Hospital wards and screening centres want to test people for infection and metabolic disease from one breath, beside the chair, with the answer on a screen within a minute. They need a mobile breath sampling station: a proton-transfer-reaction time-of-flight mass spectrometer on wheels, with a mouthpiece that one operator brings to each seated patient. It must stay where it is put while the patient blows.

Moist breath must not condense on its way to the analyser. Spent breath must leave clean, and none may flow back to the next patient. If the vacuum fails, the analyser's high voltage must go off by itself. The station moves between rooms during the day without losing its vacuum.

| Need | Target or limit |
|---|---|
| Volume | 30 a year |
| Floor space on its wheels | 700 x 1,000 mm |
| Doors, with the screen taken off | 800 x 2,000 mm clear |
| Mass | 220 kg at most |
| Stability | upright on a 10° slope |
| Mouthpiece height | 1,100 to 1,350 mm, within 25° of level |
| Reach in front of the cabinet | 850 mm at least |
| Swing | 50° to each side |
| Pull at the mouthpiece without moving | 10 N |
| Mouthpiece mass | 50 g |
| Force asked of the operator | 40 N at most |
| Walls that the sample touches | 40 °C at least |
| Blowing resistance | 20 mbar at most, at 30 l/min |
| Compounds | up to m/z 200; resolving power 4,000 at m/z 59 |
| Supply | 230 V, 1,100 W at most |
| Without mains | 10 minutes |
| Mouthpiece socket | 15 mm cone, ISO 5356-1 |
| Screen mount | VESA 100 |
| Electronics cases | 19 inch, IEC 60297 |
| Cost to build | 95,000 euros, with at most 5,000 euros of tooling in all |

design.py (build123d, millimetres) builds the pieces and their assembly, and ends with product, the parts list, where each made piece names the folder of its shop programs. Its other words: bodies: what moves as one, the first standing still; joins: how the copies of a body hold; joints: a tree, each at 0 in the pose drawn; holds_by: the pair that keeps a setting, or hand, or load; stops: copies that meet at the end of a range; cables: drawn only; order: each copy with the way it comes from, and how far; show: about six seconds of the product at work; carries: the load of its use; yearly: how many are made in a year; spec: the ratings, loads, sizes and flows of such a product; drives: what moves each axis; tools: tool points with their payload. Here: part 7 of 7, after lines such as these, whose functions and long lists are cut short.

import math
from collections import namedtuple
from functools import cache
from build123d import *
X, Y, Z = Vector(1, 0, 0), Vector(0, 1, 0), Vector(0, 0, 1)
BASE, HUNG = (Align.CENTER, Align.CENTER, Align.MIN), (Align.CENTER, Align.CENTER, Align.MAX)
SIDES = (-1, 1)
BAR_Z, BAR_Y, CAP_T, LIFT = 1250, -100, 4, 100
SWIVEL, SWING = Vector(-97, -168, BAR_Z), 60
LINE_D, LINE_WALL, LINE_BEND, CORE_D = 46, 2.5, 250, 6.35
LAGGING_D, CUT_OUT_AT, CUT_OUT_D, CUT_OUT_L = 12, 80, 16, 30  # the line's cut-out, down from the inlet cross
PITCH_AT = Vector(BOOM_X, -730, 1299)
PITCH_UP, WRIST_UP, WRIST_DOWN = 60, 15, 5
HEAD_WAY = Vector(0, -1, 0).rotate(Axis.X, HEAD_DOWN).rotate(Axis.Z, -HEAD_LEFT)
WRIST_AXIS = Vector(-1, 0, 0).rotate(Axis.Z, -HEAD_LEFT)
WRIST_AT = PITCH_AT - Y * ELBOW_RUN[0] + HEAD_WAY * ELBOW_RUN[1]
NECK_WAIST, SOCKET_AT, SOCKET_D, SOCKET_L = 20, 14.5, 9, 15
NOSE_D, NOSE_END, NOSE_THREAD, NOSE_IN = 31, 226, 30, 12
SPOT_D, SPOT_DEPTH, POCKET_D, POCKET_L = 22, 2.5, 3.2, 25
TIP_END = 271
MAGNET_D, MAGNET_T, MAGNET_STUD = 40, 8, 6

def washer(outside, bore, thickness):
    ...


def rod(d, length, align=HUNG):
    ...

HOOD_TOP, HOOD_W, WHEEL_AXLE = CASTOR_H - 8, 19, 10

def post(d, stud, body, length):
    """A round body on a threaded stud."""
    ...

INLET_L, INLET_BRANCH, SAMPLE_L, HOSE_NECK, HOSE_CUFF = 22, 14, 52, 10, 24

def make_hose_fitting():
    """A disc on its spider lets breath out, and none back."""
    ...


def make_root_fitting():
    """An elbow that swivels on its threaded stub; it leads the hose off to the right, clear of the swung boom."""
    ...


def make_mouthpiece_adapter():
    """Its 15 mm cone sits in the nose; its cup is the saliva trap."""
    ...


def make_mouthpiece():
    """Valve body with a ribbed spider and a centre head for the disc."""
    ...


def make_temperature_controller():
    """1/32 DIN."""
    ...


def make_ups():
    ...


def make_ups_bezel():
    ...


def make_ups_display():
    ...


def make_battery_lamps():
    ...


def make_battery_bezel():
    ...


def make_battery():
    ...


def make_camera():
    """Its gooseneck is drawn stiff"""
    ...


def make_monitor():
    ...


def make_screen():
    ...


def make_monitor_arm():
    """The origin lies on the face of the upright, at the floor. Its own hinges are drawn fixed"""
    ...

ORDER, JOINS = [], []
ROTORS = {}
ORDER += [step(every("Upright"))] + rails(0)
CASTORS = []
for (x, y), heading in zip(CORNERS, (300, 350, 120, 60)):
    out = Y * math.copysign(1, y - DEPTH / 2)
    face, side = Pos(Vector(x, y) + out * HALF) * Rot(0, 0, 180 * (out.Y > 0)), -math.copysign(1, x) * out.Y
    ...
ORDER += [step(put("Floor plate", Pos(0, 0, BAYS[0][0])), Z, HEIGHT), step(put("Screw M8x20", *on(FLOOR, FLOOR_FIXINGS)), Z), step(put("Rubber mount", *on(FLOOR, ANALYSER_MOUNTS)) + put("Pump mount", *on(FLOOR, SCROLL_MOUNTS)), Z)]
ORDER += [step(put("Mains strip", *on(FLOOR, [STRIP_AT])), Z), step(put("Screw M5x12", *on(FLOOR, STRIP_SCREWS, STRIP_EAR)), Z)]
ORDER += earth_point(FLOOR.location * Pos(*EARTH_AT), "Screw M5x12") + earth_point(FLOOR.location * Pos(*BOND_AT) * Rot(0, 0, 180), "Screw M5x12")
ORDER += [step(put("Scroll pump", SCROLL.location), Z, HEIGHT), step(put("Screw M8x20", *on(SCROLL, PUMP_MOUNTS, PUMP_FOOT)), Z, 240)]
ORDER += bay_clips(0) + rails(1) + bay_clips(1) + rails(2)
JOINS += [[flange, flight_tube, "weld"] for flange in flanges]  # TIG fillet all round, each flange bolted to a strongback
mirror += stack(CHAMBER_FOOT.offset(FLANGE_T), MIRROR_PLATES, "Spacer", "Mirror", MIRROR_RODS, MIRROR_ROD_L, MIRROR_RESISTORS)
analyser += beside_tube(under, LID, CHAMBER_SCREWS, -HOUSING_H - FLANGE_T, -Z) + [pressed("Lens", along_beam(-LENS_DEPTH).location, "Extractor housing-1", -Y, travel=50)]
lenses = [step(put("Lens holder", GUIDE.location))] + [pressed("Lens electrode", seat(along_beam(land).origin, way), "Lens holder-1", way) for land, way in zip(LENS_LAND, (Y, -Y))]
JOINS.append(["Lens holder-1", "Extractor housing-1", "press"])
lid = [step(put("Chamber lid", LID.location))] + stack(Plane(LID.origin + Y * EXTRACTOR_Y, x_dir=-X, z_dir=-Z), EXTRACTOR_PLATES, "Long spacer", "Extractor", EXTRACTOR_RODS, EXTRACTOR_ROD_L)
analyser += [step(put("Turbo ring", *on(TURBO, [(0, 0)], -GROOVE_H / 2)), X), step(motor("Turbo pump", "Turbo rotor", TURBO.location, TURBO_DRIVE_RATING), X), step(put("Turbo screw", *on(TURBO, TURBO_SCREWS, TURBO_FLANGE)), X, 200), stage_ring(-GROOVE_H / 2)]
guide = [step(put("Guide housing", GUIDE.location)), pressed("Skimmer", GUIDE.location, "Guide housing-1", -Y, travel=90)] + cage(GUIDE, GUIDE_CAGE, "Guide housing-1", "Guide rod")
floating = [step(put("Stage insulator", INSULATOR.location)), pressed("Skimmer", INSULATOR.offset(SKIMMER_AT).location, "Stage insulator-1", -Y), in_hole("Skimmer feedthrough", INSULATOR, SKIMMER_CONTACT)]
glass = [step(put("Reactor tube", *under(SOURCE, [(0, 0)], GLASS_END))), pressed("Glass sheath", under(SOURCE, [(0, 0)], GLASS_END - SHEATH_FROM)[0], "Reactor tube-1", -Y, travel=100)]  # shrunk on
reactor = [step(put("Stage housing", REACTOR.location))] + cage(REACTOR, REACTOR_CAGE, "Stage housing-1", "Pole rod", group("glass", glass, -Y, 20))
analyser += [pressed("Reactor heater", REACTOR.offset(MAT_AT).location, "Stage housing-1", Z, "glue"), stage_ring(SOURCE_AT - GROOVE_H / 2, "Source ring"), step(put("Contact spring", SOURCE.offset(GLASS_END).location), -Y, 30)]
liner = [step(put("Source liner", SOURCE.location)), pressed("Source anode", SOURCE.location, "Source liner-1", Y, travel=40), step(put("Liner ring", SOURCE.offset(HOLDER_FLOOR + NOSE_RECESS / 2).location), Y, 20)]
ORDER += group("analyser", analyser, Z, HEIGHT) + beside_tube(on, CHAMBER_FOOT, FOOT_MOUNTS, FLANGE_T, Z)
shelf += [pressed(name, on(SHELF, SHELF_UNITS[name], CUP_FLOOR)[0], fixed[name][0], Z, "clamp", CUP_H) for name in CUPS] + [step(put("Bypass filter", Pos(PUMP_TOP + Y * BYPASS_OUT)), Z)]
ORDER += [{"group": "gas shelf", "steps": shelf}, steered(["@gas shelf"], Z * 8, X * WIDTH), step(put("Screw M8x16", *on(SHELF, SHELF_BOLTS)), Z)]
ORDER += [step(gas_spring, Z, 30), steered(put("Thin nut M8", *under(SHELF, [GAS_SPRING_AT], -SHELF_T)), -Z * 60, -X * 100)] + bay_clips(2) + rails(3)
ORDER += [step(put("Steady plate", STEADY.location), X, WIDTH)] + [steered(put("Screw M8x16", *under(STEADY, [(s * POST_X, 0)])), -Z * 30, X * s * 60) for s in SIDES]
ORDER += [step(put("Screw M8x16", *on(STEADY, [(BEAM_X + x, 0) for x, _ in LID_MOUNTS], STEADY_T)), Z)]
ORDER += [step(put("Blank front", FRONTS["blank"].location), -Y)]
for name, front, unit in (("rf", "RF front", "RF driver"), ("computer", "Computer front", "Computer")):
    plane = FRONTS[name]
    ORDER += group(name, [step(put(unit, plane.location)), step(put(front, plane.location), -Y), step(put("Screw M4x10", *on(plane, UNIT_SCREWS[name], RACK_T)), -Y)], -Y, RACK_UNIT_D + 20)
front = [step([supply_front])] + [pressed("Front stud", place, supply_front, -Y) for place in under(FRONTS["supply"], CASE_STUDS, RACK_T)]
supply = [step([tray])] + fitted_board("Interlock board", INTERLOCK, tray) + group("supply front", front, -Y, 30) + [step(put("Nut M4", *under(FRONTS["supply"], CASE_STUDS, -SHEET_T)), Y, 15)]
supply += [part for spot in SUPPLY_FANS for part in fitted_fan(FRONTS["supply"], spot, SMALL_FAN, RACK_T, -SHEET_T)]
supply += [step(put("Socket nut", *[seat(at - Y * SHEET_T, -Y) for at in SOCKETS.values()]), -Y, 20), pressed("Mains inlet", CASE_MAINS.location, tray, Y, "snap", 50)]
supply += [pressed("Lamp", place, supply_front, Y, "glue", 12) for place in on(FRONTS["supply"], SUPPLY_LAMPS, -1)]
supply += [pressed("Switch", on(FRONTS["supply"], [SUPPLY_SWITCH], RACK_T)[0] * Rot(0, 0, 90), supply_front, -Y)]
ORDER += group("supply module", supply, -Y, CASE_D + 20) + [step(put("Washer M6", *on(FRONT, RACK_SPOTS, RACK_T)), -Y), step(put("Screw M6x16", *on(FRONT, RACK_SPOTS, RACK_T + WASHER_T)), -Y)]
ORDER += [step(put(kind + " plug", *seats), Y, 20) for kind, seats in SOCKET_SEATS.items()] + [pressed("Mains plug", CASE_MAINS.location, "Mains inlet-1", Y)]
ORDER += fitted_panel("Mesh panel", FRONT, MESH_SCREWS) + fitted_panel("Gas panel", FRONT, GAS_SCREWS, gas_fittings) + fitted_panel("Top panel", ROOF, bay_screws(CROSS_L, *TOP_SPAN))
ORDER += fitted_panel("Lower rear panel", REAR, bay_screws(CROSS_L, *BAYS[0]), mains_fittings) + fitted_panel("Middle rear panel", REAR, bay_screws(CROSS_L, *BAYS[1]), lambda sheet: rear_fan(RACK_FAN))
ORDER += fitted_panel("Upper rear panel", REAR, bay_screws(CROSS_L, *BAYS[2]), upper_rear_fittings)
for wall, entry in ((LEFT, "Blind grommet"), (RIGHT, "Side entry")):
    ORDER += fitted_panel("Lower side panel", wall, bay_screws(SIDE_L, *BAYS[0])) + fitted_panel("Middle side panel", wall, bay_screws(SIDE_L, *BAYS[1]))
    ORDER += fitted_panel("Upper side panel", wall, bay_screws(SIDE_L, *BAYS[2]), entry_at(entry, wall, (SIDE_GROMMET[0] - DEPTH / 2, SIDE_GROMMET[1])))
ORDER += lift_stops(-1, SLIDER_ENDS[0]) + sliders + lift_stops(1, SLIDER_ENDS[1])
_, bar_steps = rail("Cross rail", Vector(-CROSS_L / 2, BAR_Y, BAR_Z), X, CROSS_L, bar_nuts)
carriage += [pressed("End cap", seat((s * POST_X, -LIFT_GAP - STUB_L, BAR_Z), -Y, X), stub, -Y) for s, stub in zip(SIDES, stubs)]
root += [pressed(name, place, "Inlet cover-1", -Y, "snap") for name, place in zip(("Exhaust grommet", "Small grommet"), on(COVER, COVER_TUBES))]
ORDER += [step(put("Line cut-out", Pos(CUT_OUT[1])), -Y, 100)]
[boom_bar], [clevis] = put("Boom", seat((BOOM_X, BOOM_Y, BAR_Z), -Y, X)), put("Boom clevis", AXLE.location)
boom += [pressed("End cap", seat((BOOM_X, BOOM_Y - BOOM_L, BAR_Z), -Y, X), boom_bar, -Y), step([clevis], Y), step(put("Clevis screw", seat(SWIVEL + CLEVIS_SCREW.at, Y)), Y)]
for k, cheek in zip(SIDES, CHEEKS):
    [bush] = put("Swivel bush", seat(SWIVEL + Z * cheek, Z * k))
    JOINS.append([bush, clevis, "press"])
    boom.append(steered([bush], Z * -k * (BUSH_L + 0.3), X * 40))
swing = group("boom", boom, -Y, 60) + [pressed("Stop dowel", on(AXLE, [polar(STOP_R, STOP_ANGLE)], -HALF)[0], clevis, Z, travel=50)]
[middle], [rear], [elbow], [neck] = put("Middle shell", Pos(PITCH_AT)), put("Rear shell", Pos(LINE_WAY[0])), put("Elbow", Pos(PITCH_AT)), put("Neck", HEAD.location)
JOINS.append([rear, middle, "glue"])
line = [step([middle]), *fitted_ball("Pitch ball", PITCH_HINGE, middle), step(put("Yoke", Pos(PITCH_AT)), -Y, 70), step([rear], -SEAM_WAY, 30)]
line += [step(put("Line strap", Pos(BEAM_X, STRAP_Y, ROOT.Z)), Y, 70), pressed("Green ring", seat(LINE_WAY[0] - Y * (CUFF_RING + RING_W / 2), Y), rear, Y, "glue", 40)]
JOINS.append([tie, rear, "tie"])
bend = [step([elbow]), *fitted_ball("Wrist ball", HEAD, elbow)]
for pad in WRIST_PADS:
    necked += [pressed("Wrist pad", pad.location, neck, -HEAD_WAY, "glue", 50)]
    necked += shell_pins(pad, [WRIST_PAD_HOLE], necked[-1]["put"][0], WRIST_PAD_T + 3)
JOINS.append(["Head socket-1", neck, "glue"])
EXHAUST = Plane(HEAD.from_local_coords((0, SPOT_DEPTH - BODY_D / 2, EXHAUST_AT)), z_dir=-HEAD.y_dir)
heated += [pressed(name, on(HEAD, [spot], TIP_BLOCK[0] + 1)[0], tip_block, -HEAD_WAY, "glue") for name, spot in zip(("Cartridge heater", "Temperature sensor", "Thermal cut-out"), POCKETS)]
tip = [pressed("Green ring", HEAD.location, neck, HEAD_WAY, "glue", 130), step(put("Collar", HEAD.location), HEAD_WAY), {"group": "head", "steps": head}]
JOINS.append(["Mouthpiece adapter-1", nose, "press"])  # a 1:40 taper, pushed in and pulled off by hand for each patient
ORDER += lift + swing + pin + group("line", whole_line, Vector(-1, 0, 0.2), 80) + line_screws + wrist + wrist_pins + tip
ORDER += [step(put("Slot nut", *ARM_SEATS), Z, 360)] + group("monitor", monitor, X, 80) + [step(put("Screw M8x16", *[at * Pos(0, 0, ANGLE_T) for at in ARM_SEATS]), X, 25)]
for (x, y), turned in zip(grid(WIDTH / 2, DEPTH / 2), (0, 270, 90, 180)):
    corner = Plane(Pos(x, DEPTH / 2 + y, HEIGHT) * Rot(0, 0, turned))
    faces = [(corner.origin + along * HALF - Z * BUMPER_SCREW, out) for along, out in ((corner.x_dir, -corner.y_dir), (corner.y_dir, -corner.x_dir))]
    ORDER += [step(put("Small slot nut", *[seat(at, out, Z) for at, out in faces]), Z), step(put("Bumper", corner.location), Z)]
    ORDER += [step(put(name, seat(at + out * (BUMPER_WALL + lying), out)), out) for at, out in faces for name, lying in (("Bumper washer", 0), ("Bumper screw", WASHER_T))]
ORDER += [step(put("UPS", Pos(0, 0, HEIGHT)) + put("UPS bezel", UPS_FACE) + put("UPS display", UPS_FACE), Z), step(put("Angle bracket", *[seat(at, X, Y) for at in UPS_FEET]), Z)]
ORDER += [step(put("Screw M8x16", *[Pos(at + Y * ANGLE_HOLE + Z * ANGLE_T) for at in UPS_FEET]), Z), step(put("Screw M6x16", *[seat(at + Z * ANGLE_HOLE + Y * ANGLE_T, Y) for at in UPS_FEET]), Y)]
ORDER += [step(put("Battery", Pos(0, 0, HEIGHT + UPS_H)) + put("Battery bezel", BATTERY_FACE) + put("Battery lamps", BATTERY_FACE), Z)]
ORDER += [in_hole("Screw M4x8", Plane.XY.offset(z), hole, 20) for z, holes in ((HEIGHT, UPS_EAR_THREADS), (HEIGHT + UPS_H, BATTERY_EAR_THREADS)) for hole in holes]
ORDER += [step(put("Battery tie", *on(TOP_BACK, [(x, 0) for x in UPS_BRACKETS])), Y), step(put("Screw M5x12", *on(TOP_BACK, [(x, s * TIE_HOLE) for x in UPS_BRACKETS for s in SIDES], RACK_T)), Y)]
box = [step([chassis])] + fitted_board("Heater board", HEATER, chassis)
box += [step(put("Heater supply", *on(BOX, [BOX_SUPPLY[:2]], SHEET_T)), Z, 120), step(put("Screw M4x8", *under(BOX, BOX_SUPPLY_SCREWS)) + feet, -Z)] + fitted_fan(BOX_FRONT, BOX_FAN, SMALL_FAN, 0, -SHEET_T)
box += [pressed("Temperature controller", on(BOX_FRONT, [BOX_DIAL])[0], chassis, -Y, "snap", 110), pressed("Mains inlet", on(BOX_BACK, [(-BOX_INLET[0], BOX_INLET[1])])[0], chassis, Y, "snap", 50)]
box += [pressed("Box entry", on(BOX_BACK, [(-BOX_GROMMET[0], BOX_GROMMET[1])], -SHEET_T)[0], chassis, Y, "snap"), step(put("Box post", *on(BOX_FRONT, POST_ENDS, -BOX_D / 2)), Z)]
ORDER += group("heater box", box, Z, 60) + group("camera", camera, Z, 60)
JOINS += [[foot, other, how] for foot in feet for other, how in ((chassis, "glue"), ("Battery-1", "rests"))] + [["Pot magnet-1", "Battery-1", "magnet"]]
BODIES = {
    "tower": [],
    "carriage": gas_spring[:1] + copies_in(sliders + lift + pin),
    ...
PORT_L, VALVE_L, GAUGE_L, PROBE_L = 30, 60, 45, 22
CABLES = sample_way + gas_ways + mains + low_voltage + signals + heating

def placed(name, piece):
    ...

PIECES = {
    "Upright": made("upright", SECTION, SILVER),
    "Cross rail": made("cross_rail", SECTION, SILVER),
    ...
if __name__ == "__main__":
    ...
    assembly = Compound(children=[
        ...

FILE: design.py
        *placed("Temperature controller", make_temperature_controller()),  # Temperature controller
        *placed("Cartridge heater", rod(POCKET_D - 0.05, PROBE_L, BASE)),  # Cartridge heater
        *placed("Temperature sensor", rod(POCKET_D - 0.05, PROBE_L, BASE)),  # Temperature sensor
        *placed("Thermal cut-out", rod(POCKET_D - 0.05, PROBE_L, BASE)),  # Thermal cut-out
        *placed("Line cut-out", washer(CUT_OUT_D, CORE_D, CUT_OUT_L)),  # Line cut-out
        *placed("Head socket", rod(SOCKET_D, SOCKET_L, BASE)),  # Head socket
        *placed("Head plug", rod(SOCKET_D, SOCKET_L, BASE)),  # Head plug
        *placed("Hose fitting", make_hose_fitting()),  # Hose fitting
        *placed("Exhaust disc", washer(18, 2, 0.5)),  # Exhaust disc
        *placed("Root fitting", make_root_fitting()),  # Root fitting
        *placed("Mouthpiece adapter", make_mouthpiece_adapter()),  # Mouthpiece adapter
        *placed("Mouthpiece", make_mouthpiece()),  # Mouthpiece
        *placed("Valve disc", washer(17, 2, 0.5)),  # Valve disc
        *placed("UPS", make_ups()),  # UPS
        *placed("UPS bezel", make_ups_bezel()),  # UPS bezel
        *placed("UPS display", make_ups_display()),  # UPS display
        *placed("Battery", make_battery()),  # Battery
        *placed("Battery bezel", make_battery_bezel()),  # Battery bezel
        *placed("Battery lamps", make_battery_lamps()),  # Battery lamps
        *placed("Camera", make_camera()),  # Camera
        *placed("Pot magnet", post(5, MAGNET_STUD, MAGNET_D, MAGNET_T)),  # Pot magnet
        *placed("Monitor", make_monitor()),  # Monitor
        *placed("Screen", make_screen()),  # Screen

        *placed("Monitor arm", make_monitor_arm()),  # Monitor arm
    ])

TIP = WRIST_AT + HEAD_WAY * TIP_END
product = {
    "name": "Breath sampling station",
    "yearly": 30,
    "pieces": PIECES,
    "bodies": BODIES,
    "joins": JOINS,
    # The arm has no motor: each of its axes is set by hand and held by friction. The turbo pump and the fans are the drives.
    # The scroll pump and the bypass pump have motors too, and are drawn as closed units
    "joints": [
        {"name": "lift", "type": "slide", "on": "tower", "moves": "carriage", "at": [0, 0, BAR_Z], "axis": [0, 0, 1], "range": [-LIFT, LIFT], "holds_by": ["Lock washer-1", "Upright-1"]},
        {"name": "swivel", "type": "hinge", "on": "carriage", "moves": "boom", "at": list(SWIVEL), "axis": [0, 0, 1], "range": [-SWING, SWING], "holds_by": ["Swivel friction washer-2", clevis]},
        {"name": "pitch", "type": "hinge", "on": "boom", "moves": "elbow", "at": list(PITCH_AT), "axis": [-1, 0, 0], "range": [0, PITCH_UP], "holds_by": ["Friction pad-1", elbow]},
        {"name": "wrist", "type": "hinge", "on": "elbow", "moves": "head", "at": list(WRIST_AT), "axis": list(WRIST_AXIS), "range": [-WRIST_DOWN, WRIST_UP], "holds_by": ["Wrist pad-1", "Wrist ball-1"]},
        *[{"name": f"castor {k + 1}", "type": "hinge", "on": "tower", "moves": f"castor {k + 1}", "at": list(stem + Z * HOOD_TOP), "axis": [0, 0, 1]} for k, (_, stem, _) in enumerate(CASTORS)],
        *[{"name": f"wheel {k + 1}", "type": "hinge", "on": f"castor {k + 1}", "moves": f"wheel {k + 1}", "at": list(axle.origin), "axis": list(axle.z_dir), "holds_by": copies[1:]} for k, (copies, _, axle) in enumerate(CASTORS)],
        *[{"name": name, "type": "hinge", "on": "tower", "moves": name, "at": list(axle.origin), "axis": list(axle.z_dir)} for name, (_, axle, _) in ROTORS.items()],
    ],
    "stops": [
        {"joint": "lift", "at": -LIFT, "between": ["Shoe screw-1", "Stop nut-1"]},
        {"joint": "lift", "at": LIFT, "between": ["Shoe screw-2", "Stop nut-3"]},
        *[{"joint": "swivel", "at": s * SWING, "between": ["Stop dowel-1", "Swivel bracket-1"]} for s in SIDES],
        *[{"joint": "pitch", "at": at, "between": [elbow, middle]} for at in (0, PITCH_UP)],
        *[{"joint": "wrist", "at": at, "between": [neck, elbow]} for at in (-WRIST_DOWN, WRIST_UP)],
    ],
    "drives": [{"joint": name, "by": copies, **rating, "brake": False} for name, (copies, _, rating) in ROTORS.items()],
    "tools": [{"on": "Mouthpiece-1", "at": list(TIP), "payload_kg": 0.05}],
    "cables": CABLES,
    "order": ORDER,
    "show": [
        {"move": {"lift": -80}, "seconds": 1},
        {"move": {"swivel": 40}, "seconds": 1.2},
        {"move": {"pitch": 40, "wrist": 12}, "seconds": 1.2},
        {"move": {name: 1440 for name in ROTORS}, "light": True, "seconds": 1, "steady": True},
        {"move": {"swivel": -30, "pitch": 15, "wrist": -4, "lift": 40}, "seconds": 1.4},
        {"move": {"swivel": 0, "pitch": 0, "wrist": 0, "lift": 0}, "seconds": 1},
    ],
    "carries": [{"on": ["Mouthpiece-1"], "newtons": 10}],
    "spec": {
        "grams": 195000, "volts": 230, "watts": 1100, "hot": {"Cartridge heater-1": 45, "Reactor heater-1": 60}, "mates": [["Monitor arm-1", "VESA 100"]],
        "flows": [{"of": "air", "bar": 0.02, "in": list(WRIST_AT + HEAD_WAY * NOSE_END), "out": list(EXHAUST.origin + EXHAUST.z_dir * HOSE_NECK / 2), "bore": 9}],
    },
}
